Hand-over after Tuesday's visit to a vehicle-lighting plant

The plant's automation team wants a pneumatic multi-clamp robot gripper for one long, curved plastic moulding. Today two people carry it between cells, and its rim gets marked. The team will build the grippers in its own toolroom, six a year.

The moulding is about 650 × 250 mm and weighs up to 1.5 kg. It lies loose in a nest, domed side up, and must be seated before its rim is gripped. Its drawing marks ten places for gripping the rim, each at its own angle, and three smooth patches on its upper side that may be touched: two on the crown and one near the narrow end. The rim is 3 to 6 mm thick.

What they need:
- At least 150 N of grip at each of the ten places, at 6 bar.
- Only plastic or rubber may touch the moulding, and on the rim's underside no more than 10 mm in from the edge.
- The open gripper comes down and leaves along the robot flange's axis, at least 2 mm clear of the rim.
- Opening or closing takes half a second at most.
- No more than 15 kg without the moulding, and within 900 × 550 × 400 mm, open or closed.
- Each clamp can be set ±1 mm in height at try-out, and repaired with hand tools while the others stay put.

It works indoors, one moulding a minute over two shifts. No oil or grease may reach the moulding.

The plant's tool changer bolts on by ISO 9409-1-50-4-M6. It passes two switched air lines at 6 bar and one vacuum line, but no wiring. The valves and the stop circuit stay on the robot and hold their last state.

The toolroom mills, turns and fits. Its mill's table is too short for a piece as long as the moulding; only the router takes that. One fitter builds each gripper.

---

Positions at a clamp are given as y, inward from the clamp's mounting face, and z, up from the top of the gripper's rim.

**What the moulding asks for**

1. **Two jobs, two means.** The moulding weighs 15 N, so lifting is easy. Seating it and then pinching ten places with 150 N each is the real work. If the clamps also had to lift it, the first to close would tilt it. So two 60 mm bellows cups draw the moulding up against two crown pads and a nose pad, and then the clamps close. Whether cups and pads stay within the three patches must be checked on the moulding's drawing. The cups are rated at 95 N each, 190 N against 15 N.

2. **The tip's path.** Each tip must pass outside the rim's edge, go under it, and then press straight up. A plain lever with its pivot 60 mm above the tip rises only 1 mm while it swings 11 mm (60 − √(60² − 11²)), so it can't follow a rim of 3 to 6 mm. A second cylinder for the sideways move would add ten times 0.25 kg and twenty tubes, before any slides. One cylinder with a cam does both moves.

**One stroke that hooks, then pinches**

3. **Cylinder.** A 20 mm bore with a 10 mm rod pulls 141 N at 6 bar, too little. A 25 mm bore pulls π/4 × (25² − 10²) × 0.6 = 247 N. I take the ISO 21287 compact type with 40 mm stroke.

4. **Where it hangs.** In line above the finger, the highest front cylinder would end some 20 mm or more above the changer's face (seat 232 + housing 7 + clevis and rod end 33 + cylinder 79 = 351, against 330 mm). So it hangs beside the finger, from a lug 33 mm off the rod's axis, and rocks on a 4 mm pin. The price is a side load of 247 × 33/129 = 63 N on the rod with a 6 mm rim. That puts about 160 N on the 7 mm long bush, or 2.3 MPa. The maker's side-load limit must be had before release; if the 65 N that a 3 mm rim gives exceeds it, a guided cylinder is needed.

5. **Cam.** The finger carries two axles 64 mm apart, with four 695 ball bearings as rollers, in a housing with two slotted cheeks. The upper slot is straight. The lower one is cranked at both ends.
   - Rod out, the lower axle stands 12 mm outside the upper, and the tip's end is 3.6 mm short of the rim's edge.
   - On the straight, the finger stands upright with its tip 8 mm under the rim, and rises. This covers rims of 2 to 16 mm.
   - With no moulding there, the tip runs on into a relief in the pad, and the upper crank draws it back.
   
   Rollers need no grease in the slots. Each slot is 13.6 mm wide for a 13 mm roller, and runs on 2 mm and 3 mm past the stroke's ends for the cylinder's tolerances.

6. **Forces in the finger.** Pull and tip lie 71.5 mm apart: 247 × 71.5 = 17.7 N·m. The cylinder's sideways 65 N at 104 mm takes off 6.8. The remaining 10.9 N·m over 64 mm gives 170 N at the lower axle, and 170 + 65 = 235 N at the upper, shared by two bearings each.

7. **The right end.** There the clamp leans 22° in under the moulding, and a normal housing would stand in the rim's way. It gets its own housing, with a slanted upper slot, a longer lower crank and cut-back cheeks. Its tip holds only 4 to 5 mm of rim, 8 mm thick at most. The slant gives 1.26 mm of stroke per millimetre of tip, so about 310 N. That sizes the finger: its 6 × 9.8 mm beak sees 310 × 16.5/58.8 = 87 MPa, low for 7075-T6.

**Ten seats at ten angles**

8. **One body.** The seats splay by up to 33° and lean by up to 21°. A frame of bars would need ten tilted adapters, each adding its own error. I mill one 6061 shell of about 675 × 250 mm, with 9 mm of rim at the seats. It goes on the router, first on the vacuum table and then in soft jaws or on a tilting cradle. Each seat and its dowel holes are cut in one set-up. At six a year a casting would need a pattern and the same machining. The price is a block of some 90 kg that mostly becomes chips.

9. **Carriers.** Seven clamps hang on angle brackets over the rim, two sit on the thick nose, and one hangs on a channel block under the rear rim. All have the same 44.2 mm channel. Slots of 9 × 5.5 mm in the housing's flanges give ±1.75 mm of height, but only to housing and tip. The pads set the height at which the rim is held, and fixed pads would miss the ±1 mm altogether. So 1 mm shims set them:
   - At a bracket one shim lies on the body's rim and one under it, above the pad. With both on top the whole clamp sits 1 mm higher, with both below 1 mm lower, and the pad still meets the bracket's foot.
   - The block and the pads of the two clamps on the nose have one shim each, which is left out or doubled. On the nose the housing follows in its slots.
   - For finer steps each clamp gets three leaves of 0.2, 0.3 and 0.5 mm, which together make one more shim. The leaves aren't in the model yet.

   Two pilot holes let the fitter pin the housing's setting.

10. **Contact.** Pads and tips are acetal, and each clamp's sole stands at least 4.5 mm proud of the metal above it. At the brackets the pad's front edge bears under the bracket's foot, so much of the clamping force closes there and spares the body's rim.

**Air without wires**

11. One manifold with two 6 mm galleries feeds ten pairs of 4 mm tubes. A stroke of all ten cylinders sweeps 196 cm³, or 1.4 l of free air at 6 bar; in half a second that is 165 l/min, so the feeds are 6 mm tube. The 4 mm tubes end in free loops, because the cylinders rock. Vacuum goes by a tee to a banjo on each cup stem.

12. A turned spacer leads from the turret's six M5 screws to the changer's ISO 9409-1-50-4-M6 flange, with four M6 screws on a 50 mm circle.

**Making, at six a year**

- Housings, fingers, clevises, cap plates: milled 7075-T6, anodised; the housings hard anodised for the rollers.
- Brackets, block, manifold: milled 6061-T6, anodised.
- Spacer, cup stems: turned 6061-T6. Cup bridges and manifold stand: milled 6061-T6. Shims: cut from 1 mm 6061-T6 sheet, their leaves from shim steel.
- Axles and pins: turned 42CrMo4, blackened, held by retaining clips.
- Pads and tips: milled acetal. Rim, crown and nose pads have brass inserts, so their screws run in metal.
- Bought: cylinders, bearings, cups, changer, fittings, tube, screws, dowels, clips.

**Assembly and service**

1. Set the inserts; fit the nose and crown pads.
2. Press in the dowels; fit brackets and pads with their shims.
3. Build each finger into its housing: axles, washers, rollers, clips.
4. Screw the housings into their channels; set shims and housings for height on a master moulding.
5. Hang the cylinders with two clipped pins each. The rear-left clamp is built on its block, which then goes under the rim with its shim on top.
6. Fit spacer, cup bridges, manifold and changer, whose M6 screws come up from below.
7. Lay and tie the tubes. Cycle at 2 bar, then at 6. After the try-out, take off each cylinder, pin its housing and hang the cylinder again.

A worn tip is one M3 screw. A cylinder comes off with two pins and two tubes.

**Check against the brief**

| Target | Verdict |
|---|---|
| 1.5 kg moulding | met: two cups rated 190 N, then ten clamps |
| 150 N at each place | 247 N before friction; about 185 N if friction takes a quarter; to be tested |
| Rim 3 to 6 mm | met: 2 to 16 mm, and 2 to 8 mm at the end clamp |
| Soft contact, 10 mm at most | 8 mm from the pads' front edges, so met if the moulding strays 2 mm at most in its nest; but screw heads lie 0.4 to 0.5 mm below the faces of the tips and of three pads, so these must be changed before they wear that far |
| 2 mm clear on the way | 3 mm or more by layout, and still 3 − sin 34° = 2.4 mm with a clamp set 1 mm up or down; the nest's sideways play comes off this, so the moulding may stray 0.4 mm at most there; the plant must give the play, and a looser nest needs side stops; to be tested on a master moulding |
| Half a second | 40 mm at 150 mm/s is 0.27 s; to be tested |
| 15 kg | estimated at 11.65 to 13.1 kg; to be weighed |
| 900 × 550 × 400 mm | met: about 770 × 470 × 325 mm with the rods out |
| ±1 mm setting | met: at a bracket, moving one 1 mm shim across the rim shifts pad, housing and tip by 1 mm; the block and the pads of the two clamps on the nose take no shim or two in place of one, and these clamps' housings follow within their slots' ±1.75 mm |
| Repair one place alone | met: each clamp has its own four housing screws, two cylinder pins and two tubes |
| One a minute, two shifts, no grease | slots run dry, but the bearings and cylinders hold grease behind shields and seals; leakage, and the life of bush and rollers, to be tested |

**Trade-offs and open points**

- No clamp has a mechanical lock or a sensor. Grip after a stop rests on the robot's valves, and a burst closing tube slackens all ten. So the vacuum must stay on until the moulding is set down, as the cups' 190 N can hold its 15 N alone; this must be tested before release with the closing line open, since both may hang on one supply. The plant has yet to say; if they do, the vacuum needs a reservoir with a check valve.
- The rim bridges the pad's 11 mm relief just above the tip. A thin rim may flex there, or be marked: 247 N on 8 × 9.6 mm is 3.2 MPa, and 310 N on 4 × 9.6 mm at the end clamp 8.1 MPa. This stays open until it is worked out for the moulding's plastic and tried; if it fails, the tip must be wider than the relief, and the 10 mm gap between the housing's cheeks and the axles must grow with it.
- The flange screws lie behind the cylinder, so shifting a housing in its channel later means unpinning it. To move a bracket's shims, five screws must come out and the clamp must be lifted off its dowels.
- Until it is pinned, a housing's height is held by friction alone, so all ten must be pinned before release; the model has no pins yet.

design.py (build123d, millimetres) builds the pieces and their assembly, and ends with product, the parts list, where each made piece names the folder of its shop programs. Its other words: bodies: what moves as one, the first standing still; joins: how the copies of a body hold; joints: a tree, each at 0 in the pose drawn; stops: copies that meet at the end of a range; followers: pushed along until they touch; cables: drawn only; order: each copy with the way it comes from, and how far; show: about six seconds of the product at work; stands: false if it is held, hung or bolted down; mounted: what a wall, door or bench holds; pushed: stays until it is moved on; part_of: the larger machine; yearly: how many are made in a year; spec: the ratings, loads, sizes and flows of such a product; drives: what moves each axis; tools: tool points with their payload. Part 1 of 3:

FILE: design.py
import functools
import math
from collections import namedtuple

from build123d import *


UP = (Align.CENTER, Align.CENTER, Align.MIN)
DOWN = (Align.CENTER, Align.CENTER, Align.MAX)

# Fasteners and ports. Every screw runs in metal (in the plastics, a brass insert); screws, rod studs and stem nuts are set with medium thread locker.
M3, M4, M5, M6, M8 = 3, 4, 5, 6, 8
G18, G14 = 9.728, 13.16  # ISO 228 pipe threads G1/8 and G1/4
PITCH = {M3: 0.5, M4: 0.7, M5: 0.8, M6: 1, M8: 1.25, G18: 0.907, G14: 1.337}
CLEAR = {M3: 3.4, M4: 4.5, M5: 5.5, M6: 6.6}
CAP_HEAD = {M4: (7, 3), M5: (8.5, 4), M6: (10, 5)}  # ISO 4762: head and key
COUNTERBORE = {M4: 8, M5: 10, M6: 11}
SUNK_HEAD = {M3: (6.72, 2), M4: (8.96, 2.5)}  # ISO 10642: head and key
INSERT = {M5: (6, 10, 15)}  # brass heat-set inserts: hole, length, depth of the hole
WASHER = (5.3, 10, 1)  # ISO 7089 M5: bore, outside, thickness
DOWEL, DOWEL_L, DOWEL_DEPTH = 4, 12, 6
PRESS, SLIP = 0.02, 0.05  # a dowel is pressed to the floor of a blind hole that is reamed undersize; the piece that slips over it is reamed oversize
LEAD_IN, FORK_LEAD = 0.3, 0.5  # chamfers: on pins, and at the mouths of forks and channels
RUN_OUT = 2  # pitches of plain hole under a blind thread
E_CLIP = {3.2: (7, 0.6), 4: (9, 0.7)}  # DIN 6799 by groove: outside, thickness
CLIP_PLAY = 0.05

# A clamp's own frame: x along the rim, y into the body from the cam housing's back, z up from the rim's top.
# Its seat on the body: origin, then yaw about z, splay about x, lean about y.
SEATS = {
    1: ((-134, -86, 214), -7, -6, -5),
    2: ((-19, -95, 227), -8, -9, -6),
    3: ((112, -117, 232), -14, -9, -3),
    4: ((-301, -36, 152), -23, -11, -21),
    5: ((-304, 11, 157), -142, -4, 17),
    6: ((-204, 78, 198), -152, -4, 14),
    7: ((-67, 122, 227), -157, -19, -6),
    8: ((281, -70, 211), 0, -33, 6),
    9: ((325, 28, 197), 43, 22, 16),
    10: ((112, 110, 220), 174, 0, 0),  # behind the changer, on the manifold's tenth pair of tubes
}
ON_BRACKET, ON_NOSE, ON_BLOCK = (1, 2, 3, 7, 8, 9, 10), (4, 5), 6
IN_FRONT = (1, 2, 3)  # the rim runs on unbroken behind these brackets
END_CLAMP = 9  # its foot leans in under the moulding, so it has a cam housing of its own

# Cylinder: ISO 21287, bore 25, stroke 40
BORE, STROKE, CYL_SIDE, CYL_LENGTH, CYL_HOLES, CYL_CORNER = 25, 40, 39.5, 79, 26, 3
COVER, PORT_IN, CYL_SEAT = 11, 6, 9
ROD_D, ROD_OUT, ROD_FLATS, ROD_THREAD = 10, 6, 9, 12
PISTON = CYL_LENGTH - 2 * COVER - STROKE
BUSH_D, BUSH_LENGTH, WIPER_D, WIPER_LENGTH, WIPER_LIP = 12, 7, 15, 3, 1
SEAL_ROOT, SEAL_WIDTH = 19, 4
GROOVE_W, GROOVE_DEPTH, COVER_SCREW, COVER_SCREW_H, COVER_SCREW_L = 5, 4.5, 9, 3.5, 16
PUSH, PULL = 295, 247  # N at 6 bar, before friction

# Cap plate
CAP_SIDE, CAP_T, CAP_HOLE, LUG_W, LUG_REACH, LUG_ROOT = 40, 9, 25, 9.8, 33, 2.2

# Cam housing
HOUSING_W, GAP, HOUSING_DEPTH, HOUSING_TOP, HOUSING_FOOT, BACK_T = 20, 10, 40, 7, -129, 7.5
BACK_END, BACK_CORNER = -62, 4.5
HEEL, TOE, CREST = (20, 18), 6, 4  # chamfers: lower back, lower front, upper back and front
FLANGE_W, FLANGE_T, FLANGE_TOP, FLANGE_FOOT = 44, 5, -10, -72
FLANGE_X, FLANGE_SCREWS_Z, FLANGE_SLOT = 16, (-22, -60), 9
# The housing slides in its channel, so that the tip can be set to the moulding; two pilot holes let the toolmaker pin it after the try-out.
FLANGE_MIDDLE, FLANGE_PILOT = sum(FLANGE_SCREWS_Z) / 2, 3.8
PIVOT_Y, PIVOT_Z = -29.5, 1.5
ROLLER_BORE, ROLLER_D, ROLLER_W, ROLLER_RING = 5, 13, 4, 7.6  # ball bearing 695
SLOT_PLAY = 0.3  # at each side of a roller; the rod pulls off centre and so keeps each roller on one wall
SLOT_W, SLOT_Y, SLOT_KICK, SLOT_BEND = ROLLER_D + 2 * SLOT_PLAY, -18, 8, 9
OVERRUN_IN, OVERRUN_OUT = 2, 3  # the slots run on past both ends of the stroke: the cylinder's stroke may be 1.5 long, and its rod 1.3 long or short
# A cam: the upper slot's slant; the y of the lower slot's straight, and how far below the slot's top it begins and ends; the lower axle's offset with the rod out
Cam = namedtuple("Cam", "slant straight_y straight kick")
CAM = Cam(0, SLOT_Y, (9, 30), 12)  # the lower crank runs 4 further out than the upper, so that the open tip stands clear of the moulding's way
END_CAM = Cam(14, -21, (7, 20), 19)
END_FOOT = [(-HOUSING_DEPTH, -89), (-58, -103), (-58, -125), (-46, -125), (-11, -101), (0, -77)]  # the end clamp's cheeks are cut back along the moulding's way
END_FOOT_R = 9

# Finger, in its own frame: the upper axle is the origin
FINGER_T, FINGER_HALF, AXLE_SPAN, FINGER_FOOT = 9.8, 7, 64, -109
AXLES = {"upper": 0, "lower": -AXLE_SPAN}
TAIL_Y, TAIL_Z, TAIL_T, TAIL_R, TAIL_LENGTH, GUSSET_Z = -45.5, -104, 5.8, 5, 15, -73
BEAK_TOP, BEAK_T, BEAK_ROOT, GUSSET_R = -65, 6, 3.5, 6  # with the rod in, the beak lies just below the flanges
TIP_REACH, TIP_TOP, TIP_W, TIP_EDGE = 30, -59, 9.6, 1
TIP_SCREW_Y, TIP_SCREW_L, TIP_SUNK = 22, 10, 0.4
PIN_D, PIN_PLAY, AXLE_PLAY, END_PLAY, PIN_END = 4, 0.04, 0.03, 0.2, 1.2

# Clevis
CLEVIS_SIDE, CLEVIS_LENGTH, CLEVIS_PIN, CLEVIS_GAP, CLEVIS_SLOT, CLEVIS_THREAD, STUD_L = 12, 27, 22, 6, 13, 14, 20
CLEVIS_BEVEL = 1.5

# Angle bracket, channel block and their pads
BRACKET_W, BRACKET_T, BRACKET_BACK, LEG_T, CHANNEL_PLAY = 54, 10, 33, 9, 0.2
LEG_GAP, LEG_GAP_Z = 18, -29  # the leg is forked behind the cam housing, for the finger's tip and to save weight
RIM_T = 9
# Shims set the pads' height. A bracket has one on the rim and one under it; with both on one side, the clamp sits 1 higher or lower.
SHIM_T, SHIM_CORNER, BLOCK_SHIM_FRONT = 1, 3, 1
UNDER_SHIM = -RIM_T - SHIM_T
RIM_SCREWS = [(-19, 28), (0, 18), (19, 28)]
RIM_DOWELS = [(-9, 27), (9, 27)]
PAD_SCREWS = [(-19, 17), (19, 17)]
SUNK = 6  # depth of an M5 counterbore
BLOCK_HEADS = -5.5
ANVIL_Y, ANVIL_Z = 4, -76.5  # every pad's flat sole lies opposite its tip; its front edge is the edge of the moulding's rim
RELIEF_W, RELIEF_Y, RELIEF_TOP, RELIEF_CORNER = 11, 14.5, -68, 2.5  # with no moulding there, the tip runs on into a relief in the sole
SOLE_W, SOLE_BACK, PAD_EDGE = 40, 17, 1
# A rim pad tapers from its back, under the body's rim, down to its sole; below its knee it has the sole's width.
Pad = namedtuple("Pad", "clamps width back knee")
RIM_PADS = {
    "Left rim pad": Pad((1,), 64, 38, -68),
    "Middle rim pad": Pad((2,), 68, 33, -61),
    "Right rim pad": Pad((3,), 70, 40, -63),
    "Corner rim pad": Pad((8,), 66, 26, -69),
    "Rim pad": Pad((7, 9, 10), 54, 33, -60),
}
PAD_AT = {n: name for name, pad in RIM_PADS.items() for n in pad.clamps}
PAD_FACE, PAD_WEB, PAD_POCKET = LEG_T + 0.5, 4, (25, -58, 5.5)  # the pocket in the pad's back saves weight: width, foot, corner
BLOCK_DEPTH, BLOCK_FOOT = 24, 8
BLOCK_SCREWS = [(-19, 15), (19, 15)]
BLOCK_DOWELS = [(-9, 15), (9, 15)]
TOE_SCREWS, TOE_SCREW_L, TOE_SUNK = [(-20, 16), (20, 16)], 10, 0.5
SKIRT_SEAT, SKIRT_PAD_W, SKIRT_PAD_BACK, SKIRT_SUNK, SKIRT_THREAD, SKIRT_SCREWS = -65, 34, 18, 4.5, 9, [(-10.5, 10), (10.5, 10)]  # pads of the two clamps on the nose

# Miniature push-in fittings for 4 mm tube
TUBE, FEED_TUBE, FITTING_D, FITTING_THREAD, ORIFICE = 4, 6, 8, 4, 2.5
ELBOW_HEX, ELBOW_AXIS, ELBOW_REACH, STRAIGHT_LENGTH, COLLAR = 3.5, 8.5, 8.5, 11, 3
SEALS, SEAL_T = {M5: ("Seal M5", 7.6), G18: ("Seal G18", 13), G14: ("Seal G14", 17)}, 0.5  # sealing washers: name, outside
TUBE_IN = 9  # how far a tube is pushed into a fitting

# The linkage with the rod in
FINGER_LEAN = math.degrees(math.asin(SLOT_KICK / AXLE_SPAN))
ROD_REACH = CAP_T / 2 + CYL_LENGTH + ROD_OUT + CLEVIS_PIN
TAIL = Vector(0, TAIL_Y, TAIL_Z).rotate(Axis.X, -FINGER_LEAN)
TAIL_OUT = PIVOT_Y - SLOT_Y - TAIL.Y
AXLE_TOP = PIVOT_Z - TAIL.Z - math.sqrt(LUG_REACH**2 + ROD_REACH**2 - TAIL_OUT**2)
ROCK = math.degrees(math.atan2(TAIL_OUT, PIVOT_Z - AXLE_TOP - TAIL.Z) - math.atan2(LUG_REACH, ROD_REACH))

# Body. Its top is a cubic B-spline over a net of heights, and its underside lies a net of wall thicknesses below.
# Columns run along x and rows along y, from NET_START in NET_STEP.
NET_START, NET_STEP = (-350, -140), (50, 35)
TOP_NET = [
    [92, 136, 173, 203, 225, 237, 242, 241, 239, 239, 237, 228, 219, 212, 209],
    [105, 136, 170, 202, 220, 225, 231, 234, 231, 232, 234, 223, 213, 208, 205],
    [118, 139, 168, 201, 214, 212, 218, 226, 226, 225, 225, 216, 210, 205, 200],
    [126, 147, 173, 199, 212, 216, 221, 224, 226, 223, 219, 214, 209, 202, 196],
    [127, 153, 180, 204, 218, 226, 231, 234, 232, 226, 220, 220, 219, 211, 197],
    [122, 148, 175, 199, 216, 225, 231, 233, 231, 226, 223, 226, 228, 220, 199],
    [116, 145, 173, 195, 212, 222, 225, 226, 223, 220, 221, 223, 222, 214, 196],
    [110, 141, 169, 193, 216, 230, 225, 220, 221, 222, 222, 217, 211, 203, 191],
    [103, 136, 168, 198, 221, 230, 223, 216, 218, 221, 220, 213, 202, 193, 185],
]
WALL_NET = [
    [6, 6, 6, 6, 6, 6, 7, 8, 9, 9, 10, 6, 6, 6, 6],
    [6, 6, 6, 6, 6, 8, 10, 12, 6, 17, 12, 6, 6, 8, 10],
    [6, 6, 7, 6, 20, 13, 13, 15, 6, 13, 8, 6, 34, 24, 13],
    [13, 15, 16, 6, 9, 8, 8, 8, 9, 8, 10, 6, 20, 19, 17],
    [12, 16, 17, 6, 11, 9, 9, 9, 9, 9, 9, 6, 6, 11, 23],
    [6, 8, 11, 6, 9, 8, 9, 9, 9, 8, 9, 9, 6, 21, 28],
    [6, 6, 6, 17, 17, 9, 9, 9, 9, 14, 10, 8, 6, 6, 23],
    [6, 6, 6, 6, 6, 15, 35, 6, 7, 15, 10, 8, 6, 6, 14],
    [6, 6, 6, 6, 6, 6, 6, 7, 7, 7, 6, 6, 6, 6, 6],
]
SKIN_GRID = (5, 4)
# Along the nose the top rolls over a shoulder into the skirt, which twists from steep at the tip to level at the first bracket.
SHOULDER_START, SHOULDER_STEP, SHOULDER_ROLL = -325, 15, 16
SHOULDER_Y = [-29, -31, -36, -41, -44, -46, -48, -49, -49, -48, -47, -47]
SKIRT_FALL = [75, 75, 75, 75, 76, 78, 78, 74, 56, 20, 0, 0]
SKIRT_DEPTH, SKIRT_FROM, SKIRT_TO, SKIRT_SKEW = 60, -190, -277, 0.28  # the deep nose at the left end
OUTLINE = [  # x, y, corner radius
    (-334, -19, 18), (-319, -45, 10), (-262, -73, 25), (-185, -70, 150), (-95, -81, 150), (-55, -81, 150), (60, -95, 300), (158, -118, 30), (226, -66, 40),
    (262, -70, 30), (312, -73, 4), (313, -38, 6), (292, -14, 16), (345, 52, 6), (322, 80, 14), (258, 90, 100), (150, 101, 100), (40, 112, 100),
    (-38, 132, 30), (-96, 106, 60), (-141, 94, 80), (-180, 93, 30), (-272, 47, 60), (-319, 12, 10),
]
FACE_Z = 330  # the changer's face, on the axis x = y = 0
TURRET_D, TURRET_TOP, TURRET_BORE, TURRET_SCREWS = 104, 265, 76, 90
TURRET_BLEND, BLEND, RIM_ROUND = 18, 7, 2.5  # the blends lie round the turret and round the feet of ribs, pier and bosses
DATUM_D, DATUM_PIN = 29, 10
DATUMS = [(-272, -15, 182), (235, -48, 245), (283, 64, 236)]
DATUM_POCKET, DATUM_ROOF = 18, 20  # the two right bosses are hollowed from below
TOOLING_HOLES = [(271, 40, 215), (275, 1, 211)]  # x, y, floor of the counterbore
BRIDGES = [((-139, 15, 237), 8, -6, -17), ((181, -2, 243), -14, 2, 8)]
BRIDGE_L, BRIDGE_W, BRIDGE_T, BRIDGE_HOLES = 124, 33, 6, (111, 22)
PIER, PIER_DRAFT, PIER_CORNER, PIER_STOCK = (13, 31), 24, 2, 4  # the outer left pier's plan, that far above its top
PIER_CUTS = [[(-55, 0, 32, 48), (55, 0, 32, 56)], [(-55, 0, 32, 56), (62, -18, 66, 100)]]  # x, y, length, width in each bridge's frame
# The shell swells into a knoll under the right bridge's outer end and the datum boss beside it.
KNOLL, KNOLL_R, KNOLL_FLANKS, KNOLL_STOCK = ((233, -47), (236, -5)), 14, (40, 28), 1.5  # its ridge, the radius round that, the left and right flanks' widths
WINDOWS = [((-135, 16), 98, 68), ((183, 7), 88, 76)]  # centre, length across the body, width
# A flat-topped rib crosses the shell on each side of the turret. Its middle rises as the bridge's inner pier, and a crown pad hangs under it.
RIBS = [((-86, 23, 236), 6), ((125, 11, 236), -19)]  # middle of the flat top, yaw
RIB_ENDS, RIB_W, RIB_DRAFT, RIB_FLOOR = [(-42, 38), (-56, 36)], 25, 20, 12  # the round ends' centres along each rib
RIB_PIER, RIB_PIER_DRAFT, RIB_PIER_ROOT, RIB_PIER_H = 47, 26, 4.5, 19  # the pier's length on the rib
CROWN_L, CROWN_W, CROWN_H, CROWN_SAG, CROWN_SCREWS = 86, 20, 42, 6, 72
BAY_D, BAY_AT, BAY_H, BAY_TURNS = 70, (-37, -8), 30, (0, 180)  # a bay in each crown pad's flank faces its cup and leaves the lip free
HOLLOW = [(-330, -21, 12), (-244, -50, 60), (-198, -52, 12), (-215, 40, 12), (-260, 27, 40)]  # inside the nose
NOSE_ROOF, HOLLOW_BLEND = (-301, -17, 139), 8.5  # the roof lies parallel to the left bridge
NOSE_SPAN, NOSE_YAW, NOSE_SPOTS = 54, -28, (7, 11.5)
NOSE_PAD_H, NOSE_PAD_W, NOSE_PAD_BEVEL = 64, 13, 2.5
SKIRT_STEP = 3
SEAT_PLAY, SEAT_CORNER = 1.8, 5.5
SEAT_OPEN = {8: (0, 14), 9: (16, 16)}  # the seats on the two ears run out sideways
SEAT_OPEN |= {4: (50, 0), 5: (0, 55)}  # the skirt pads' seats run out through the nose's tip, so that the moulding meets the pads and no metal
NOSE_WALL, PIER_THREAD, TURRET_THREAD, DATUM_THREAD = 19, 9.5, 11, 8

# Spacer and changer
SPACER_FLANGE, SPACER_NECK, SPACER_ROOT, SPACER_BORE, SPACER_WEB, SPIGOT, SPIGOT_PLAY, SPACER_EDGE = 6, 74, 3, 66, 10, 3, 0.05, 0.5
ROBOT_PCD, ROBOT_PILOT, ROBOT_DOWEL = 50, 31.5, 6  # ISO 9409-1-50-4-M6
CHANGER_T = 28
CHANGER_PLAN = [(-50, -49), (-43, -56), (42, -56), (60, -36), (60, 47), (50, 47), (42, 55), (-40, 55), (-50, 45)]
CHANGER_LEFT, CHANGER_FRONT, CHANGER_EAR, EAR_FROM = -50, -56, 10, 22
SOCKET_D, SOCKET_DEPTH, BAYONET_D, BAYONET_NECK, BAYONET_CAP = 62, 15, 39, 26, 18
BAYONET_T, BAYONET_EDGE = 4, 2.5
LEDGE_YAW, LEDGE_W, LEDGE_T, LEDGE_TOP, LEDGE_REACH = -32, 18, 3, -7, 10  # the robot side's lock turns in under two ledges in the socket
RACK_HOLE, RACK_AT, BUSH_AT, GUIDE_BUSH = 25, 35, 40, (10, 14, 12)
AIR_PORT, SMALL_PORT = (16, 8), (9, 5)  # seat and bore; every passage has a rubber ring in its seat, on which the robot side's spigot bears
PORT_SEAT, PORT_SEAL, SIDE_PORT_Z = 5, 3, -18
CLOSE_Y, OPEN_Y, VACUUM_Y, SPARE_PORT = -1, -20, -39, (-17, -40)
AIR_SEATS, SMALL_SEATS = [(-40, CLOSE_Y), (-40, OPEN_Y), (40, -CLOSE_Y), (40, -OPEN_Y)], [(-40, VACUUM_Y), SPARE_PORT]
STRIP, STRIP_AT = (13, 72, 10), (55, 11, 0.5)  # the signal block along the right side
STRIP_SOCKET = (2.5, 6)
SPACER_H = FACE_Z - CHANGER_T - TURRET_TOP

# Manifold, in its own frame: the middle of its underside is the origin
MANIFOLD_AT = ((133, 34, 281), -4)
MANIFOLD_L, MANIFOLD_W, MANIFOLD_H = 80, 26, 34
GALLERY_D, GALLERY_Y, GALLERY_LENGTH, GALLERY_Z = 6, -3, 69, {"blue": 26, "black": 8}
FRONT_PORTS = {4: -25, 1: -15, 2: -5, 3: 5, 8: 15, 9: 25}  # clamp: x
REAR_PORTS = {5: -20, 6: -10, 7: 0, 10: 20}
PORT_THREAD, PIPE_THREAD = 5, 7
MANIFOLD_SCREWS, PLATE_HOLES, PLATE_HOLE = [(-33, 8), (33, 8)], [(-28, -5), (28, -5)], (2.5, 3)
STAND_T, STAND_POST, STAND_ARM, STAND_H, STAND_SCREWS, STAND_THREAD, STAND_FLOOR = 12, 24, 10, 59, (-34, -22), 10.5, 5

# Vacuum
STEM_D, STEM_PITCH, STEM_TOP, STEM_COLLAR, STEM_DROP, STEM_BORE, STEM_THREAD, STEM_EDGE = 18, 1, 18, 22, 14, 6, 11.5, 0.8
STEM_COLLAR_H, STEM_FLATS = 5, 19
NUT_FLATS, NUT_T = 24, 4
BANJO_D, BANJO_H, BANJO_HEX, BANJO_HEAD, BANJO_REACH, BANJO_NUT = 18, 16, 17, 6, 23, (10, 14, 9)
BANJO_THREAD, BANJO_PITCH = 7, 1  # the union nut's
BANJO_CHAMBER = (13, 8)  # round the bolt's cross hole
BANJO_O_RING, BANJO_GLAND = (10, 1.5), (13.6, 1.2)  # a banjo is sealed on both faces: a washer on the port, an O-ring under the bolt's head
CUP_D, CUP_H, CUP_NECK, CUP_WALL, CUP_POST, CUP_FOLD, CUP_HEX, CUP_THREAD = 60, 43, 9, 3.2, 12, 55, (17, 6), 9.5
FEED_FITTING_D, FEED_HEX, FEED_THREAD, FEED_AXIS, FEED_REACH = 12, 13, 6, 12, 20
TEE_ARM, UNION_L = 15, 34
TIE_W, TIE_T, LANE = 2.5, 1, 4.2


def near(items, *points):
    """The vertices or edges that lie nearest to the points."""
    return [items.sort_by_distance(point)[0] for point in points]


def rims(part, d):
    """The round edges of that diameter."""
    return part.edges().filter_by(GeomType.CIRCLE).filter_by(lambda e: abs(2 * e.radius - d) < 1e-4 and e.is_closed)


def tap_drill(d):
    return round(d - PITCH[d] + 0.01, 1)


def blind_thread(d, depth):
    Hole(d / 2, depth)
    Hole(tap_drill(d) / 2, depth + RUN_OUT * PITCH[d])


def insert_hole(d):
    hole, _, depth = INSERT[d]
    Hole(hole / 2, depth)


def slot_way(cam):
    """Down the upper slot, in the housing's side view."""
    return Vector(0, -1).rotate(Axis.Z, -cam.slant)


def finger_point(axle, kick, y, z):
    """A point of the finger in the housing's side view, with the lower axle that far outside the upper."""
    return axle + Vector(y, z).rotate(Axis.Z, -math.degrees(math.asin(kick / AXLE_SPAN)))


def axle_ends(cam):
    """The upper axle with the rod in and with the rod out."""
    top, down = Vector(SLOT_Y, AXLE_TOP), slot_way(cam)
    arm = finger_point(top, cam.kick, TAIL_Y, TAIL_Z) - Vector(PIVOT_Y, PIVOT_Z)
    return top, top + down * (math.sqrt(LUG_REACH**2 + (ROD_REACH + STROKE) ** 2 - arm.cross(down).length ** 2) - arm.dot(down))


def cam_track(cam, overrun=0):
    """Centre line of the lower slot: in over the upper ramp, straight down, out over the lower ramp."""
    top, low = (finger_point(axle, kick, 0, -AXLE_SPAN) for axle, kick in zip(axle_ends(cam), (SLOT_KICK, cam.kick)))
    first, last = (Vector(cam.straight_y, top.Y - drop) for drop in cam.straight)
    with BuildLine(mode=Mode.PRIVATE) as track:
        FilletPolyline(top + (top - first).normalized() * overrun, first, last, low, radius=SLOT_BEND)
    return track.wire()


def cam_law(cam):
    """Stroke and rock of the cylinder, and the finger's swing on the rod, at places along the cam slot from rod in to rod out."""
    law, top, along = set(), axle_ends(cam)[0], slot_way(cam)
    for edge in cam_track(cam).edges():
        for k in range(6):
            roller = edge @ (k / 5)
            axle = top + along * ((roller - top).dot(along) - math.sqrt(AXLE_SPAN**2 - (roller - top).cross(along).length ** 2))
            out, down, _ = Vector(PIVOT_Y, PIVOT_Z) - finger_point(axle, axle.X - roller.X, TAIL_Y, TAIL_Z)
            reach = math.sqrt(out**2 + down**2 - LUG_REACH**2)
            rock = ROCK - math.degrees(math.atan2(out, down) - math.atan2(LUG_REACH, reach))
            swing = FINGER_LEAN - math.degrees(math.asin((axle.X - roller.X) / AXLE_SPAN)) - rock
            law.add(tuple(round(value, 3) for value in (reach - ROD_REACH, rock, swing)))
    return sorted(law)


def cam_housing(cam, foot, corner, mouth_end):
    """A fork with two slotted cheeks and two flanges; foot: the corners of the cheeks below the flanges, from front to back."""
    top, low = axle_ends(cam)
    down, roller = slot_way(cam), finger_point(low, cam.kick, 0, -AXLE_SPAN)
    with BuildPart() as housing:
        with BuildSketch(Plane.YZ) as side:
            Polygon((0, HOUSING_TOP - CREST), (-CREST, HOUSING_TOP), (-HOUSING_DEPTH + CREST, HOUSING_TOP), (-HOUSING_DEPTH, HOUSING_TOP - CREST), *foot, align=None)
            fillet(near(side.vertices(), *foot), corner)
        extrude(amount=HOUSING_W / 2, both=True)
        with Locations((0, -FLANGE_T / 2, FLANGE_TOP)):
            Box(FLANGE_W, FLANGE_T, FLANGE_TOP - FLANGE_FOOT, align=DOWN)
        with Locations((0, -BACK_T, HOUSING_TOP)):  # the gap between the cheeks
            Box(GAP, 2 * HOUSING_DEPTH, HOUSING_TOP - HOUSING_FOOT, align=(Align.CENTER, Align.MAX, Align.MAX), mode=Mode.SUBTRACT)
        with BuildSketch(Plane.XZ.offset(HOUSING_DEPTH)):  # its lead-in for the finger and the lug
            SlotCenterPoint((0, mouth_end / 2 + HOUSING_TOP), (0, mouth_end), GAP + 2 * FORK_LEAD)
        extrude(amount=-2 * FORK_LEAD, taper=45, mode=Mode.SUBTRACT)
        with BuildSketch(Plane.XZ):  # below the flanges the back is open for the finger
            with Locations((0, BACK_END)):
                RectangleRounded(GAP, -HOUSING_FOOT, BACK_CORNER, align=(Align.CENTER, Align.MAX))
        extrude(amount=BACK_T, mode=Mode.SUBTRACT)
        with BuildSketch(Plane.YZ):  # the cam slot and the straight slot above it
            SlotArc(cam_track(cam, OVERRUN_IN), SLOT_W)
            for start, end in ((roller, roller + down * OVERRUN_OUT), (top - down * OVERRUN_IN, low + down * OVERRUN_OUT)):
                SlotCenterPoint((start + end) / 2, end, SLOT_W)
        extrude(amount=HOUSING_W / 2, both=True, mode=Mode.SUBTRACT)
        with Locations(Plane.YZ * Pos(PIVOT_Y, PIVOT_Z)):
            Hole(PIN_D / 2)
        with BuildSketch(Plane.XZ):
            with Locations(*[(x, z) for x in (-FLANGE_X, FLANGE_X) for z in FLANGE_SCREWS_Z]):
                SlotOverall(FLANGE_SLOT, CLEAR[M5], rotation=90)
            with Locations((-FLANGE_X, FLANGE_MIDDLE), (FLANGE_X, FLANGE_MIDDLE)):
                Circle(FLANGE_PILOT / 2)
        extrude(amount=FLANGE_T, mode=Mode.SUBTRACT)
    return housing.part


@functools.cache
def make_cam_housing():
    foot = [(-HOUSING_DEPTH, HOUSING_FOOT + TOE), (TOE - HOUSING_DEPTH, HOUSING_FOOT), (-HEEL[0], HOUSING_FOOT), (0, HOUSING_FOOT + HEEL[1])]
    return cam_housing(CAM, foot, TOE, HOUSING_FOOT)


def make_end_cam_housing():
    return cam_housing(END_CAM, END_FOOT, END_FOOT_R, FLANGE_FOOT)


def make_finger():
    tail_end, tail_top = TAIL_Y - TAIL_R, TAIL_Z + TAIL_R
    shoulder, chin = tail_end + TAIL_LENGTH, BEAK_TOP - BEAK_T
    with BuildPart() as finger:
        with BuildSketch(Plane.YZ) as side:
            Polygon((FINGER_HALF, 0), (-FINGER_HALF, 0), (-FINGER_HALF, GUSSET_Z), (shoulder, tail_top), (tail_end, tail_top), (tail_end, FINGER_FOOT),
                    (FINGER_HALF, FINGER_FOOT), (FINGER_HALF, chin), (TIP_REACH, chin), (TIP_REACH, BEAK_TOP), (FINGER_HALF, BEAK_TOP), align=None)
            Circle(FINGER_HALF)
            fillet(near(side.vertices(), (tail_end, tail_top), (tail_end, FINGER_FOOT), (TIP_REACH, chin), *[(FINGER_HALF, z) for z in (FINGER_FOOT, chin, BEAK_TOP)]), BEAK_ROOT)
            fillet(near(side.vertices(), (-FINGER_HALF, GUSSET_Z), (shoulder, tail_top)), GUSSET_R)
        extrude(amount=FINGER_T / 2, both=True)
        with Locations(*[(x * (TAIL_T + FINGER_T) / 2, shoulder - TAIL_LENGTH, TAIL_Z) for x in (-1, 1)]):  # the tail is thinned for the clevis
            Box(FINGER_T, 2 * TAIL_LENGTH, 4 * TAIL_R, mode=Mode.SUBTRACT)
        with Locations(Plane.YZ):
            with Locations((0, 0), (0, -AXLE_SPAN)):
                Hole(ROLLER_BORE / 2)
            with Locations((TAIL_Y, TAIL_Z)):
                Hole(PIN_D / 2)
        with Locations((0, TIP_SCREW_Y, BEAK_TOP)):
            Hole(M3 / 2)
    return finger.part


def make_finger_tip():
    """A soft block on the finger's beak; its back lies against the finger's bar, so that it can't turn."""
    with BuildPart() as tip:
        with BuildSketch(Plane.YZ) as side:
            Polygon((TIP_REACH, TIP_TOP), (FINGER_HALF, TIP_TOP), (FINGER_HALF, BEAK_TOP + BEAK_ROOT), (FINGER_HALF + BEAK_ROOT, BEAK_TOP), (TIP_REACH, BEAK_TOP), align=None)
            fillet(near(side.vertices(), (TIP_REACH, TIP_TOP)), TIP_EDGE)
        extrude(amount=TIP_W / 2, both=True)
        with Locations((0, TIP_SCREW_Y, TIP_TOP)):
            CounterSinkHole(CLEAR[M3] / 2, SUNK_HEAD[M3][0] / 2 + TIP_SUNK, counter_sink_angle=90)
    return tip.part


def make_cap_plate():
    """The cylinder's rear face lies on z = 0; the lug points to +y."""
    with BuildPart() as cap:
        with BuildSketch() as plan:
            Rectangle(CAP_SIDE, CAP_SIDE)
            chamfer(plan.vertices(), CYL_CORNER)
            Rectangle(LUG_W, LUG_REACH + CAP_T / 2, align=(Align.CENTER, Align.MIN))
            chamfer(plan.vertices().group_by(Axis.Y)[-1], FORK_LEAD)
            fillet(near(plan.vertices(), (-LUG_W / 2, CAP_SIDE / 2), (LUG_W / 2, CAP_SIDE / 2)), LUG_ROOT)
            Circle(CAP_HOLE / 2, mode=Mode.SUBTRACT)
        extrude(amount=CAP_T)
        with GridLocations(CYL_HOLES, CYL_HOLES, 2, 2):
            Hole(CLEAR[M5] / 2)
        with Locations(Plane.YZ * Pos(LUG_REACH, CAP_T / 2)):
            Hole(PIN_D / 2)
    return cap.part


def make_clevis():
    """The rod's shoulder lies on z = 0."""
    with BuildPart() as clevis:
        with BuildSketch() as plan:
            Rectangle(CLEVIS_SIDE, CLEVIS_SIDE)
            chamfer(plan.vertices(), 0.5)
        extrude(amount=-CLEVIS_LENGTH)
        with Locations((0, 0, -CLEVIS_LENGTH)):
            Box(CLEVIS_GAP, CLEVIS_SIDE, CLEVIS_SLOT, align=UP, mode=Mode.SUBTRACT)
        chamfer(near(clevis.edges(), *[(x * CLEVIS_GAP / 2, 0, -CLEVIS_LENGTH) for x in (-1, 1)]), FORK_LEAD)
        with BuildSketch(Plane.YZ):  # the ears' corners
            with Locations(*[(y * CLEVIS_SIDE / 2, -CLEVIS_LENGTH) for y in (-1, 1)]):
                RegularPolygon(CLEVIS_BEVEL, 4)
        extrude(amount=CLEVIS_SIDE, both=True, mode=Mode.SUBTRACT)
        Cylinder(M6 / 2, CLEVIS_THREAD, align=DOWN, mode=Mode.SUBTRACT)
        with Locations(Plane.YZ * Pos(0, -CLEVIS_PIN)):
            Hole(PIN_D / 2)
    return clevis.part


def clipped_pin(d, grip, groove):
    """A pin along z with a DIN 6799 groove just outside each end of its grip."""
    width = E_CLIP[groove][1] + CLIP_PLAY
    with BuildPart() as pin:
        Cylinder(d / 2, grip + 2 * (width + PIN_END))
        chamfer(rims(pin, d), LEAD_IN)
        with BuildSketch(Plane.XY.offset(grip / 2), Plane.XY.offset(-grip / 2 - width)):
            Circle(d)
            Circle(groove / 2, mode=Mode.SUBTRACT)
        extrude(amount=width, mode=Mode.SUBTRACT)
    return pin.part


ROLLER_GAP = FINGER_T + 2 * WASHER[2]
AXLE_GRIP, PIVOT_GRIP, CLEVIS_GRIP = (stack + END_PLAY for stack in (ROLLER_GAP + 2 * ROLLER_W, HOUSING_W, CLEVIS_SIDE))


def make_roller_axle():
    return clipped_pin(ROLLER_BORE - AXLE_PLAY, AXLE_GRIP, 4)


def make_pivot_pin():
    return clipped_pin(PIN_D - PIN_PLAY, PIVOT_GRIP, 3.2)


def make_clevis_pin():
    return clipped_pin(PIN_D - PIN_PLAY, CLEVIS_GRIP, 3.2)


FLANGE_SCREWS = [Plane.XZ * Pos(x, z) for x in (-FLANGE_X, FLANGE_X) for z in FLANGE_SCREWS_Z]
CHANNEL_W = FLANGE_W + CHANNEL_PLAY


def channel(*profile):
    """A bar of that side profile, with the channel and threads for a cam housing."""
    with BuildPart() as bar:
        with BuildSketch(Plane.YZ):
            Polygon(*profile, align=None)
        extrude(amount=BRACKET_W / 2, both=True)
        Box(CHANNEL_W, FLANGE_T, -2 * FLANGE_FOOT, align=(Align.CENTER, Align.MAX, Align.CENTER), mode=Mode.SUBTRACT)
        chamfer(near(bar.edges(), *[(x * CHANNEL_W / 2, -FLANGE_T, FLANGE_MIDDLE) for x in (-1, 1)]), FORK_LEAD)
        with BuildSketch(Plane.XZ):
            SlotCenterPoint((0, FLANGE_FOOT), (0, LEG_GAP_Z), LEG_GAP)
        extrude(amount=-LEG_T, mode=Mode.SUBTRACT)
        with Locations(*FLANGE_SCREWS):
            Hole(M5 / 2)
    return bar.part


def make_angle_bracket():
    with BuildPart() as bracket:
        add(channel((-FLANGE_T, FLANGE_FOOT), (LEG_T, FLANGE_FOOT), (LEG_T, SHIM_T), (BRACKET_BACK, SHIM_T), (BRACKET_BACK, BRACKET_T), (-FLANGE_T, BRACKET_T)))
        fillet(bracket.edges().filter_by(Axis.Z).group_by(Axis.Y)[-1], 3)
        with Locations((0, 0, BRACKET_T)):
            with Locations(*RIM_SCREWS):
                Hole(CLEAR[M5] / 2)
            with Locations(*RIM_DOWELS):
                Hole((DOWEL + SLIP) / 2)
            with Locations(*PAD_SCREWS):
                CounterBoreHole(CLEAR[M5] / 2, COUNTERBORE[M5] / 2, SUNK)
    return bracket.part


def make_channel_block():
    head, foot = UNDER_SHIM - LEG_T, FLANGE_FOOT + BLOCK_FOOT
    with BuildPart() as block:  # under the rear rim
        add(channel((-FLANGE_T, FLANGE_FOOT), (BLOCK_DEPTH, FLANGE_FOOT), (BLOCK_DEPTH, foot), (LEG_T, foot), (LEG_T, head), (BLOCK_DEPTH, head), (BLOCK_DEPTH, UNDER_SHIM), (-FLANGE_T, UNDER_SHIM)))
        add(relief(RELIEF_TOP), mode=Mode.SUBTRACT)
        with Locations((0, 0, UNDER_SHIM)):
            with Locations(*BLOCK_SCREWS):
                Hole(M5 / 2, LEG_T)
            with Locations(*BLOCK_DOWELS):
                Hole((DOWEL - PRESS) / 2, DOWEL_DEPTH)
        with Locations(*[(x, y, FLANGE_FOOT) for x, y in TOE_SCREWS]):
            Hole(M4 / 2, LEG_T)
    return block.part


def relief(top):
    """The room for the finger's tip in a pad or block, from the pad's sole up to that height."""
    with BuildPart(mode=Mode.PRIVATE) as room:
        with BuildSketch(Plane.XY.offset(ANVIL_Z)):
            RectangleRounded(RELIEF_W, 2 * RELIEF_Y, RELIEF_CORNER)
        extrude(amount=top - ANVIL_Z)
    return room.part


def make_rim_pad(name="Rim pad"):
    """Hangs under the body's rim; the front of its sole reaches under the bracket's foot and bears on it."""
    (_, width, back, knee), (pocket_w, pocket_foot, pocket_corner) = RIM_PADS[name], PAD_POCKET
    with BuildPart() as pad:
        with BuildSketch(Plane.YZ) as side:
            Polygon((PAD_FACE, UNDER_SHIM), (PAD_FACE, FLANGE_FOOT), (ANVIL_Y, FLANGE_FOOT), (ANVIL_Y, ANVIL_Z), (SOLE_BACK, ANVIL_Z), (back, UNDER_SHIM), align=None)
            fillet(near(side.vertices(), (SOLE_BACK, ANVIL_Z)), PAD_EDGE)
        extrude(amount=width / 2, both=True)
        with Locations(*[(x * (SOLE_W + width) / 2, 0, knee) for x in (-1, 1)]):
            Box(width, 3 * back, -ANVIL_Z, align=DOWN, mode=Mode.SUBTRACT)
        with BuildSketch(Plane.XZ.offset(-PAD_FACE - PAD_WEB)):
            RectangleRounded(pocket_w, -2 * pocket_foot, pocket_corner)
        extrude(amount=-back, mode=Mode.SUBTRACT)
        add(relief(RELIEF_TOP), mode=Mode.SUBTRACT)
        with Locations(*[(x, y, UNDER_SHIM) for x, y in PAD_SCREWS]):
            insert_hole(M5)
    return pad.part


def make_left_rim_pad():
    return make_rim_pad("Left rim pad")


def make_middle_rim_pad():
    return make_rim_pad("Middle rim pad")


def make_right_rim_pad():
    return make_rim_pad("Right rim pad")


def make_corner_rim_pad():
    return make_rim_pad("Corner rim pad")


def flat_pad(width, back, seat):
    with BuildPart() as pad:
        with BuildSketch(Plane.XY.offset(ANVIL_Z)):
            with Locations((0, ANVIL_Y)):
                RectangleRounded(width, back - ANVIL_Y, 3, align=(Align.CENTER, Align.MIN))
        extrude(amount=seat - ANVIL_Z)
        add(relief(seat), mode=Mode.SUBTRACT)
    return pad.part


def make_toe_pad():
    with BuildPart() as pad:  # under the channel block
        add(flat_pad(BRACKET_W, BLOCK_DEPTH, FLANGE_FOOT))
        with Locations(*[Location((x, y, ANVIL_Z), (180, 0, 0)) for x, y in TOE_SCREWS]):
            CounterSinkHole(CLEAR[M4] / 2, SUNK_HEAD[M4][0] / 2 + TOE_SUNK, counter_sink_angle=90)
    return pad.part


def make_skirt_pad():
    with BuildPart() as pad:  # under the nose's wall
        add(flat_pad(SKIRT_PAD_W, SKIRT_PAD_BACK, SKIRT_SEAT - SHIM_T))
        with Locations(*[Location((x, y, ANVIL_Z), (180, 0, 0)) for x, y in SKIRT_SCREWS]):
            CounterBoreHole(CLEAR[M4] / 2, COUNTERBORE[M4] / 2, SKIRT_SUNK)
    return pad.part


def shim_plate(width, front, back, holes):
    """A shim that stands on z = 0; holes: their places by diameter."""
    with BuildPart() as plate:
        with BuildSketch():
            with Locations((0, front)):
                RectangleRounded(width, back - front, SHIM_CORNER, align=(Align.CENTER, Align.MIN))
            for d, places in holes.items():
                with Locations(*places):
                    Circle(d / 2, mode=Mode.SUBTRACT)
        extrude(amount=SHIM_T)
    return plate.part


def make_rim_shim():
    return shim_plate(BRACKET_W, PAD_FACE, BRACKET_BACK, {CLEAR[M5]: RIM_SCREWS + PAD_SCREWS, CLEAR[M4]: RIM_DOWELS})


def make_block_shim():
    return shim_plate(BRACKET_W, BLOCK_SHIM_FRONT, BLOCK_DEPTH, {CLEAR[M5]: BLOCK_SCREWS, CLEAR[M4]: BLOCK_DOWELS})


def make_skirt_shim():
    return shim_plate(SKIRT_PAD_W, ANVIL_Y, SKIRT_PAD_BACK, {CLEAR[M4]: SKIRT_SCREWS})


def frame(origin, yaw=0, splay=0, lean=0):
    return Pos(*origin) * Rot(Z=yaw) * Rot(X=splay) * Rot(Y=lean)


SEAT = {n: frame(*seat) for n, seat in SEATS.items()}
BRIDGE = [frame(*bridge) for bridge in BRIDGES]
RIB = [frame(*rib) for rib in RIBS]
CROWN = [rib * Pos(Z=-RIB_FLOOR) for rib in RIB]
NOSE = frame(NOSE_ROOF, *BRIDGES[0][1:]) * Rot(Z=NOSE_YAW)
NOSE_HEADS = [NOSE * Pos(x, 0, z) for x, z in zip((0, NOSE_SPAN), NOSE_SPOTS)]


def spline(values, t):
    """A cubic B-spline over evenly spaced values, t steps from the first."""
    i, f = math.floor(t), t % 1
    weights = ((1 - f) ** 3, 3 * f**3 - 6 * f**2 + 4, 1 + 3 * f + 3 * f**2 - 3 * f**3, f**3)
    return sum(values[min(max(i - 1 + k, 0), len(values) - 1)] * weight / 6 for k, weight in enumerate(weights))


def ease(t):
    t = min(max(t, 0), 1)
    return t**3 * (10 - 15 * t + 6 * t * t)


def net_height(net, x, y):
    return spline([spline(row, (x - NET_START[0]) / NET_STEP[0]) for row in net], (y - NET_START[1]) / NET_STEP[1])


KNOLL_TOP = Plane(BRIDGE[1] * Pos(Z=KNOLL_STOCK - BRIDGE_T))


def top_height(x, y):
    """The shell with its knoll."""
    shell, ((x0, y0), (x1, y1)) = net_height(TOP_NET, x, y), KNOLL
    along = min(max((y - y0) / (y1 - y0), 0), 1)
    dx, dy = x - x0 - along * (x1 - x0), y - y0 - along * (y1 - y0)
    flank = KNOLL_FLANKS[0] + (KNOLL_FLANKS[1] - KNOLL_FLANKS[0]) * ease(0.5 + dx / (4 * KNOLL_R))
    top = (KNOLL_TOP.origin - Vector(x, y)).dot(KNOLL_TOP.z_dir) / KNOLL_TOP.z_dir.Z
    return shell + (top - shell) * ease(1 - (math.hypot(dx, dy) - KNOLL_R) / flank)


def top_point(x, run):
    """The top skin. Behind the shoulder, run is y; in front of it, run is measured round the shoulder and down the skirt."""
    edge, fall = (spline(row, (x - SHOULDER_START) / SHOULDER_STEP) for row in (SHOULDER_Y, SKIRT_FALL))
    if run >= edge or fall < 1e-6:
        return x, run, top_height(x, run)
    radius, rolled = SHOULDER_ROLL / math.radians(fall), min(edge - run, SHOULDER_ROLL)
    turn, skirt = rolled / radius, edge - run - rolled
    y = edge - radius * math.sin(turn) - skirt * math.cos(turn)
    return x, y, top_height(x, y) - radius * (1 - math.cos(turn)) - skirt * math.sin(turn)


def under_point(x, y):
    return x, y, net_height(TOP_NET, x, y) - net_height(WALL_NET, x, y) - SKIRT_DEPTH * ease((x + SKIRT_SKEW * y - SKIRT_FROM) / (SKIRT_TO - SKIRT_FROM))


def skin(point, step, tolerance):
    (x0, y0), (dx, dy) = NET_START, step
    return Face.make_surface_from_array_of_points([[point(x, y) for y in range(y0, 1 - y0, dy)] for x in range(x0, 1 - x0, dx)], tol=tolerance, min_deg=3)


def rounded(corners):
    with BuildSketch(mode=Mode.PRIVATE) as plan:
        Polygon(*[corner[:2] for corner in corners], align=None)
        for x, y, radius in corners:
            fillet(near(plan.vertices(), (x, y)), radius)
    return plan.sketch


def drafted(plan, place, height, angle):
    """The plan lies at that place; the solid runs that far down from it, widening by the draft angle."""
    with BuildPart(mode=Mode.PRIVATE) as stand:
        extrude(place * plan, amount=height, dir=(0, 0, -1))
        draft(stand.faces().filter_by(Axis.Z, reverse=True), Plane(place), angle)
    return stand.part


def rib_plan(k, width=RIB_W):
    with BuildSketch(mode=Mode.PRIVATE) as plan:
        SlotCenterPoint((0, sum(RIB_ENDS[k]) / 2), (0, RIB_ENDS[k][1]), width)
    return plan.sketch


def rib(k):
    foot, top = RIB_PIER / 2, RIB_PIER / 2 - RIB_PIER_H * math.tan(math.radians(RIB_PIER_DRAFT))
    with BuildPart(mode=Mode.PRIVATE) as ridge:
        add(drafted(rib_plan(k, RIB_W - 2 * RIB_PIER_H * math.tan(math.radians(RIB_DRAFT))), Pos(Z=RIB_PIER_H), 45, RIB_DRAFT))
        with BuildSketch(Plane.YZ) as steps:
            Polygon((foot, 0), (4 * foot, 0), (4 * foot, RIB_PIER_H), (top, RIB_PIER_H), align=None)
            fillet(near(steps.vertices(), (foot, 0)), RIB_PIER_ROOT)
            mirror(about=Plane.YZ)
        extrude(amount=RIB_W, both=True, mode=Mode.SUBTRACT)
    return RIB[k] * ridge.part


OUTER_PIER = frame((BRIDGE[0] * Pos(-BRIDGE_HOLES[0] / 2, 0, -BRIDGE_T)).position + Vector(1, 0, PIER_STOCK), BRIDGES[0][1])


def pier_plan():
    with BuildSketch(mode=Mode.PRIVATE) as plan:
        RectangleRounded(*PIER, PIER_CORNER)
    return plan.sketch


def post(top, d):
    with BuildPart(mode=Mode.PRIVATE) as boss:
        with Locations(Location(top, 60)):
            Cylinder(d / 2, 60, align=DOWN)
    return boss.part


@functools.cache
def dome():
    """All that lies under the top skin, with the turret, the two ribs, the outer left pier and two datum bosses blended in."""
    with BuildPart() as top:
        extrude(skin(top_point, SKIN_GRID, 0.15), amount=130, dir=(0, 0, -1))
        add(post((0, 0, TURRET_TOP), TURRET_D))
        fillet(top.edges(Select.NEW), TURRET_BLEND)
        for stand in (rib(0), rib(1), drafted(pier_plan(), OUTER_PIER, 30, PIER_DRAFT), *[post(datum, DATUM_D) for datum in DATUMS[::2]]):
            add(stand)
            fillet(top.edges(Select.NEW), BLEND)
    return top.part


@functools.cache
def shell_top():
    """The dome within the body's outline, with its rim rounded."""
    with BuildPart() as top:
        add(dome())
        extrude(Pos(Z=-FACE_Z) * rounded(OUTLINE), amount=2 * FACE_Z, dir=(0, 0, 1), mode=Mode.INTERSECT)
        fillet(max(top.faces(), key=lambda face: len(face.inner_wires())).outer_wire().edges(), RIM_ROUND)
    return top.part


def belly():
    return skin(under_point, (10, 20), 0.05)


def hollow():
    with BuildPart() as room:
        extrude(rounded(HOLLOW), amount=TURRET_TOP, dir=(0, 0, 1))
        split(bisect_by=Plane(NOSE), keep=Keep.BOTTOM)
        fillet(room.faces().sort_by(Axis.Z)[-1].edges(), HOLLOW_BLEND)
    return room.part


def openings():
    with BuildSketch(mode=Mode.PRIVATE) as plan:
        Circle(TURRET_BORE / 2)
        for (centre, length, width), bridge in zip(WINDOWS, BRIDGES):
            with Locations(centre):
                SlotOverall(length, width, rotation=90 + bridge[1])
    return plan.sketch


@functools.cache
def body_form():
    """The sculpted body, before its seats and holes."""
    with BuildPart() as form:
        add(shell_top())
        extrude(belly(), amount=200, dir=(0, 0, -1), mode=Mode.SUBTRACT)
        add(hollow(), mode=Mode.SUBTRACT)
        extrude(openings(), amount=FACE_Z, mode=Mode.SUBTRACT)
    return form.part


MANIFOLD = frame(*MANIFOLD_AT)
STAND_FOOT = MANIFOLD * Pos((STAND_POST - MANIFOLD_L) / 2, MANIFOLD_SCREWS[0][1], -STAND_H)
STAND_HOLES = [MANIFOLD * Pos(x, MANIFOLD_SCREWS[0][1], -STAND_H - STAND_FLOOR) * Rot(X=180) for x in STAND_SCREWS]
KNOLL_BOSS = (BRIDGE[1].inverse() * Pos(*DATUMS[1])).position
DATUM = [Pos(*DATUMS[0]) * Rot(Z=180), BRIDGE[1] * Pos(KNOLL_BOSS), Pos(*DATUMS[2])]
TURRET_HOLES = [Pos(p.position) for p in PolarLocations(TURRET_SCREWS / 2, 6, 30)]
ROBOT_HOLES = [Pos(p.position) for p in PolarLocations(ROBOT_PCD / 2, 4, 45)]
PIER_HOLES = GridLocations(*BRIDGE_HOLES, 2, 2).local_locations
CROWN_HOLES = GridLocations(0, CROWN_SCREWS, 1, 2).local_locations
SEAT_W, SEAT_BACK = BRACKET_W + 2 * SEAT_PLAY, BRACKET_BACK + SEAT_PLAY
NOTCH_W = BRACKET_W + 2 * SEAT_CORNER + 1
FLATS = [  # flat faces on the nose: seat, from x, to x, y
    (4, -60, 160, -FLANGE_T), (4, BRACKET_W / 2, 160, SKIRT_STEP - FLANGE_T), (4, -CHANNEL_W / 2, CHANNEL_W / 2, 0),
    (5, -105, 60, SKIRT_STEP - FLANGE_T), (5, -CHANNEL_W / 2, CHANNEL_W / 2, 0),
]


def across(n, width):
    left, right = SEAT_OPEN.get(n, (0, 0))
    return -width / 2 - left, width / 2 + right


def about(size):
    return -size / 2 - SEAT_PLAY, size / 2 + SEAT_PLAY


# What an end mill clears at each seat: its frame, and the spans in x, y and z
RIM_FACES = {n: (SEAT[n], across(n, NOTCH_W), (-20, LEG_T), (-45, 30)) for n in ON_BRACKET if n not in IN_FRONT}
RIM_FACES[ON_BLOCK] = (SEAT[ON_BLOCK], across(ON_BLOCK, NOTCH_W), (-25, 0.5), (-60, 30))
TOP_SEATS = {n: (SEAT[n], across(n, SEAT_W), (-10, SEAT_BACK), (0, 40)) for n in ON_BRACKET}
TOP_SEATS["stand"] = (STAND_FOOT, about(STAND_POST), about(STAND_T), (0, 20))
UNDER_SEATS = {n: (SEAT[n], across(n, pad.width + 2 * SEAT_PLAY), (-10, max(SEAT_BACK, pad.back + SEAT_PLAY)), (-45, -RIM_T)) for pad in RIM_PADS.values() for n in pad.clamps}
UNDER_SEATS[ON_BLOCK] = (SEAT[ON_BLOCK], across(ON_BLOCK, SEAT_W), (-15, BLOCK_DEPTH + SEAT_PLAY), (-70, -RIM_T))
UNDER_SEATS |= {n: (SEAT[n], across(n, SOLE_W + 2 * SEAT_PLAY), (-10, SKIRT_PAD_BACK + 2 * SEAT_CORNER), (ANVIL_Z - 10, SKIRT_SEAT)) for n in ON_NOSE}
UNDER_SEATS |= {side: (crown, about(CROWN_W), about(CROWN_L), (-30, 0)) for side, crown in zip(("left", "right"), CROWN)}


def recess(place, xs, ys, zs):
    with BuildPart(mode=Mode.PRIVATE) as room:
        with BuildSketch(Plane(place * Pos(sum(xs) / 2, sum(ys) / 2, zs[0]))):
            RectangleRounded(xs[1] - xs[0], ys[1] - ys[0], SEAT_CORNER)
        extrude(amount=zs[1] - zs[0])
    return room.part

@functools.cache
def make_body():
    block = SEAT[ON_BLOCK]
    with BuildPart() as body:
        add(body_form())
        for n, x0, x1, y in FLATS:
            with Locations(SEAT[n] * Pos(x0, y, 0)):
                Box(x1 - x0, 50, 240, align=(Align.MIN, Align.MAX, Align.CENTER), mode=Mode.SUBTRACT)

        for group in (RIM_FACES, TOP_SEATS, UNDER_SEATS):
            add([recess(*seat) for seat in group.values()], mode=Mode.SUBTRACT)

        # the piers are topped square to their bridges, and the second datum boss stands on the knoll
        for bridge, places in zip(BRIDGE, PIER_CUTS):
            for x, y, length, width in places:
                with Locations(bridge * Pos(x, y, -BRIDGE_T)):
                    Box(length, width, 30, align=UP, mode=Mode.SUBTRACT)
        with Locations(DATUM[1]):
            Cylinder(DATUM_D / 2, KNOLL_BOSS.Z + BRIDGE_T + 1, align=DOWN)

        with Locations(*[SEAT[n] for n in ON_BRACKET]):
            with Locations(*RIM_SCREWS):
                Hole(M5 / 2, RIM_T)
            with Locations(*RIM_DOWELS):
                Hole((DOWEL - PRESS) / 2, DOWEL_DEPTH)
            with Locations(*PAD_SCREWS):
                Hole(CLEAR[M5] / 2, RIM_T)
        with Locations(*[block * Pos(x, y, BLOCK_HEADS) for x, y in BLOCK_SCREWS]):
            Cylinder(COUNTERBORE[M5] / 2, RIM_T, align=UP, mode=Mode.SUBTRACT)
            Hole(CLEAR[M5] / 2, RIM_T)
        with Locations(*[block * Pos(x, y) for x, y in BLOCK_DOWELS]):
            Hole((DOWEL + SLIP) / 2, RIM_T)
        with Locations(*[SEAT[n] * hole for n in ON_NOSE for hole in FLANGE_SCREWS]):
            Hole(M5 / 2, NOSE_WALL)
        with Locations(*[SEAT[n] * Pos(x, y, SKIRT_SEAT) for n in ON_NOSE for x, y in SKIRT_SCREWS]):
            blind_thread(M4, SKIRT_THREAD)
        with Locations(*[bridge * Pos(Z=-BRIDGE_T) * hole for bridge in BRIDGE for hole in PIER_HOLES]):
            blind_thread(M5, PIER_THREAD)
        with Locations(*[Pos(Z=TURRET_TOP) * hole for hole in TURRET_HOLES]):
            blind_thread(M5, TURRET_THREAD)
        with Locations((TURRET_SCREWS / 2, 0, TURRET_TOP)):
            Hole((DOWEL - PRESS) / 2, DOWEL_DEPTH)
        with Locations(*DATUM):
            blind_thread(M8, DATUM_THREAD)
        with Locations(*[datum * Pos(DATUM_PIN, 0) for datum in DATUM[::2]]):
            blind_thread(M5, DATUM_THREAD)
        with Locations(*[(x, y, top - DATUM_ROOF) for x, y, top in DATUMS[1:]]):
            Cylinder(DATUM_POCKET / 2, 40, align=DOWN, mode=Mode.SUBTRACT)
        with Locations(*TOOLING_HOLES):
            Cylinder(COUNTERBORE[M6] / 2, 20, align=UP, mode=Mode.SUBTRACT)
            Hole(CLEAR[M6] / 2, 20)
        with Locations(*[crown * hole for crown in CROWN for hole in CROWN_HOLES]):
            Hole(CLEAR[M5] / 2, RIB_FLOOR)
        with Locations(*STAND_HOLES, *NOSE_HEADS):
            Cylinder(COUNTERBORE[M5] / 2, 20, align=UP, mode=Mode.SUBTRACT)
            Hole(CLEAR[M5] / 2, max(NOSE_SPOTS))
    return body.part


def make_spacer():
    """Stands on the turret's top, z = 0; its top face is ISO 9409-1-50-4-M6."""
    pilot, spigot = (ROBOT_PILOT - SPIGOT_PLAY) / 2, (TURRET_BORE - SPIGOT_PLAY) / 2
    with BuildPart() as spacer:
        with BuildSketch(Plane.XZ) as half:
            Polygon((SPACER_BORE / 2, -SPIGOT), (spigot, -SPIGOT), (spigot, 0), (TURRET_D / 2, 0), (TURRET_D / 2, SPACER_FLANGE), (SPACER_NECK / 2, SPACER_FLANGE), (SPACER_NECK / 2, SPACER_H),
                    (pilot, SPACER_H), (pilot, SPACER_H + SPIGOT), (0, SPACER_H + SPIGOT), (0, SPACER_H - SPACER_WEB), (SPACER_BORE / 2, SPACER_H - SPACER_WEB), align=None)
            chamfer(near(half.vertices(), (spigot, -SPIGOT), (TURRET_D / 2, SPACER_FLANGE), (SPACER_NECK / 2, SPACER_H), (pilot, SPACER_H + SPIGOT)), SPACER_EDGE)
            fillet(near(half.vertices(), (SPACER_NECK / 2, SPACER_FLANGE)), SPACER_ROOT)
        revolve(axis=Axis.Z)
        with Locations(*TURRET_HOLES):
            Hole(CLEAR[M5] / 2)
        with Locations((TURRET_SCREWS / 2, 0)):
            Hole((DOWEL + SLIP) / 2)
        with Locations(*ROBOT_HOLES):
            Hole(CLEAR[M6] / 2)
        with Locations((ROBOT_PCD / 2, 0, SPACER_H)):
            Hole((ROBOT_DOWEL - PRESS) / 2, DOWEL_DEPTH)
    return spacer.part


def make_cup_bridge():
    with BuildPart() as bridge:
        with BuildSketch():
            RectangleRounded(BRIDGE_L, BRIDGE_W, 4)
        extrude(amount=-BRIDGE_T)
        Hole(STEM_D / 2 + 0.25)
        with Locations(*PIER_HOLES):
            Hole(CLEAR[M5] / 2)
    return bridge.part


def make_cup_stem():
    """In the bridge's frame. A nut on each side of the bridge sets the cup's height; the collar has flats for a spanner."""
    foot = -BRIDGE_T - STEM_DROP
    shoulder = foot + STEM_COLLAR_H
    with BuildPart() as stem:
        with BuildSketch(Plane.XZ) as half:
            Polygon((STEM_BORE / 2, foot), (STEM_COLLAR / 2, foot), (STEM_COLLAR / 2, shoulder), (STEM_D / 2, shoulder), (STEM_D / 2, STEM_TOP), (STEM_BORE / 2, STEM_TOP), align=None)
            chamfer(near(half.vertices(), (STEM_D / 2, STEM_TOP), (STEM_COLLAR / 2, foot)), STEM_EDGE)
        revolve(axis=Axis.Z)
        with Locations((0, 0, foot)), GridLocations(0, STEM_FLATS + STEM_COLLAR, 1, 2):
            Box(STEM_COLLAR, STEM_COLLAR, STEM_COLLAR_H, align=UP, mode=Mode.SUBTRACT)
        with Locations((0, 0, STEM_TOP)):
            blind_thread(G18, PIPE_THREAD)
        with Locations((0, 0, foot)):
            blind_thread(G14, STEM_THREAD)
    return stem.part


def make_crown_pad():
    with BuildPart() as pad:  # under the ribs
        with BuildSketch(Plane.YZ) as side:
            with BuildLine():
                ends = Polyline((-CROWN_L / 2, -CROWN_H), (-CROWN_L / 2, 0), (CROWN_L / 2, 0), (CROWN_L / 2, -CROWN_H))
                ThreePointArc(ends @ 1, (0, CROWN_SAG - CROWN_H), ends @ 0)
            make_face()
            fillet(side.vertices().group_by(Axis.Y)[0], 3)
            RectangleRounded(CROWN_SCREWS - 16, CROWN_H, 8, mode=Mode.SUBTRACT)
        extrude(amount=CROWN_W / 2, both=True)
        with Locations((*BAY_AT, -CROWN_H)):
            Cylinder(BAY_D / 2, BAY_H, align=UP, mode=Mode.SUBTRACT)
        with GridLocations(0, CROWN_SCREWS, 1, 2):
            insert_hole(M5)
    return pad.part


def make_nose_pad():
    with BuildPart() as pad:  # inside the nose
        with BuildSketch():
            SlotCenterPoint((NOSE_SPAN / 2, 0), (NOSE_SPAN, 0), NOSE_PAD_W)
        extrude(amount=-NOSE_PAD_H)
        chamfer(pad.edges().group_by(Axis.Z)[-1], NOSE_PAD_BEVEL)
        with Locations((0, 0), (NOSE_SPAN, 0)):
            insert_hole(M5)
    return pad.part


def manifold_port(n, colour):
    """Where a clamp's fitting seats on the manifold, its z pointing out."""
    side, x = (-1, FRONT_PORTS[n]) if n in FRONT_PORTS else (1, REAR_PORTS[n])
    return Pos(x, side * MANIFOLD_W / 2, GALLERY_Z[colour]) * Rot(X=-side * 90)


def manifold_inlet(colour):
    return Pos(-MANIFOLD_L / 2, GALLERY_Y, GALLERY_Z[colour]) * Rot(Y=-90)
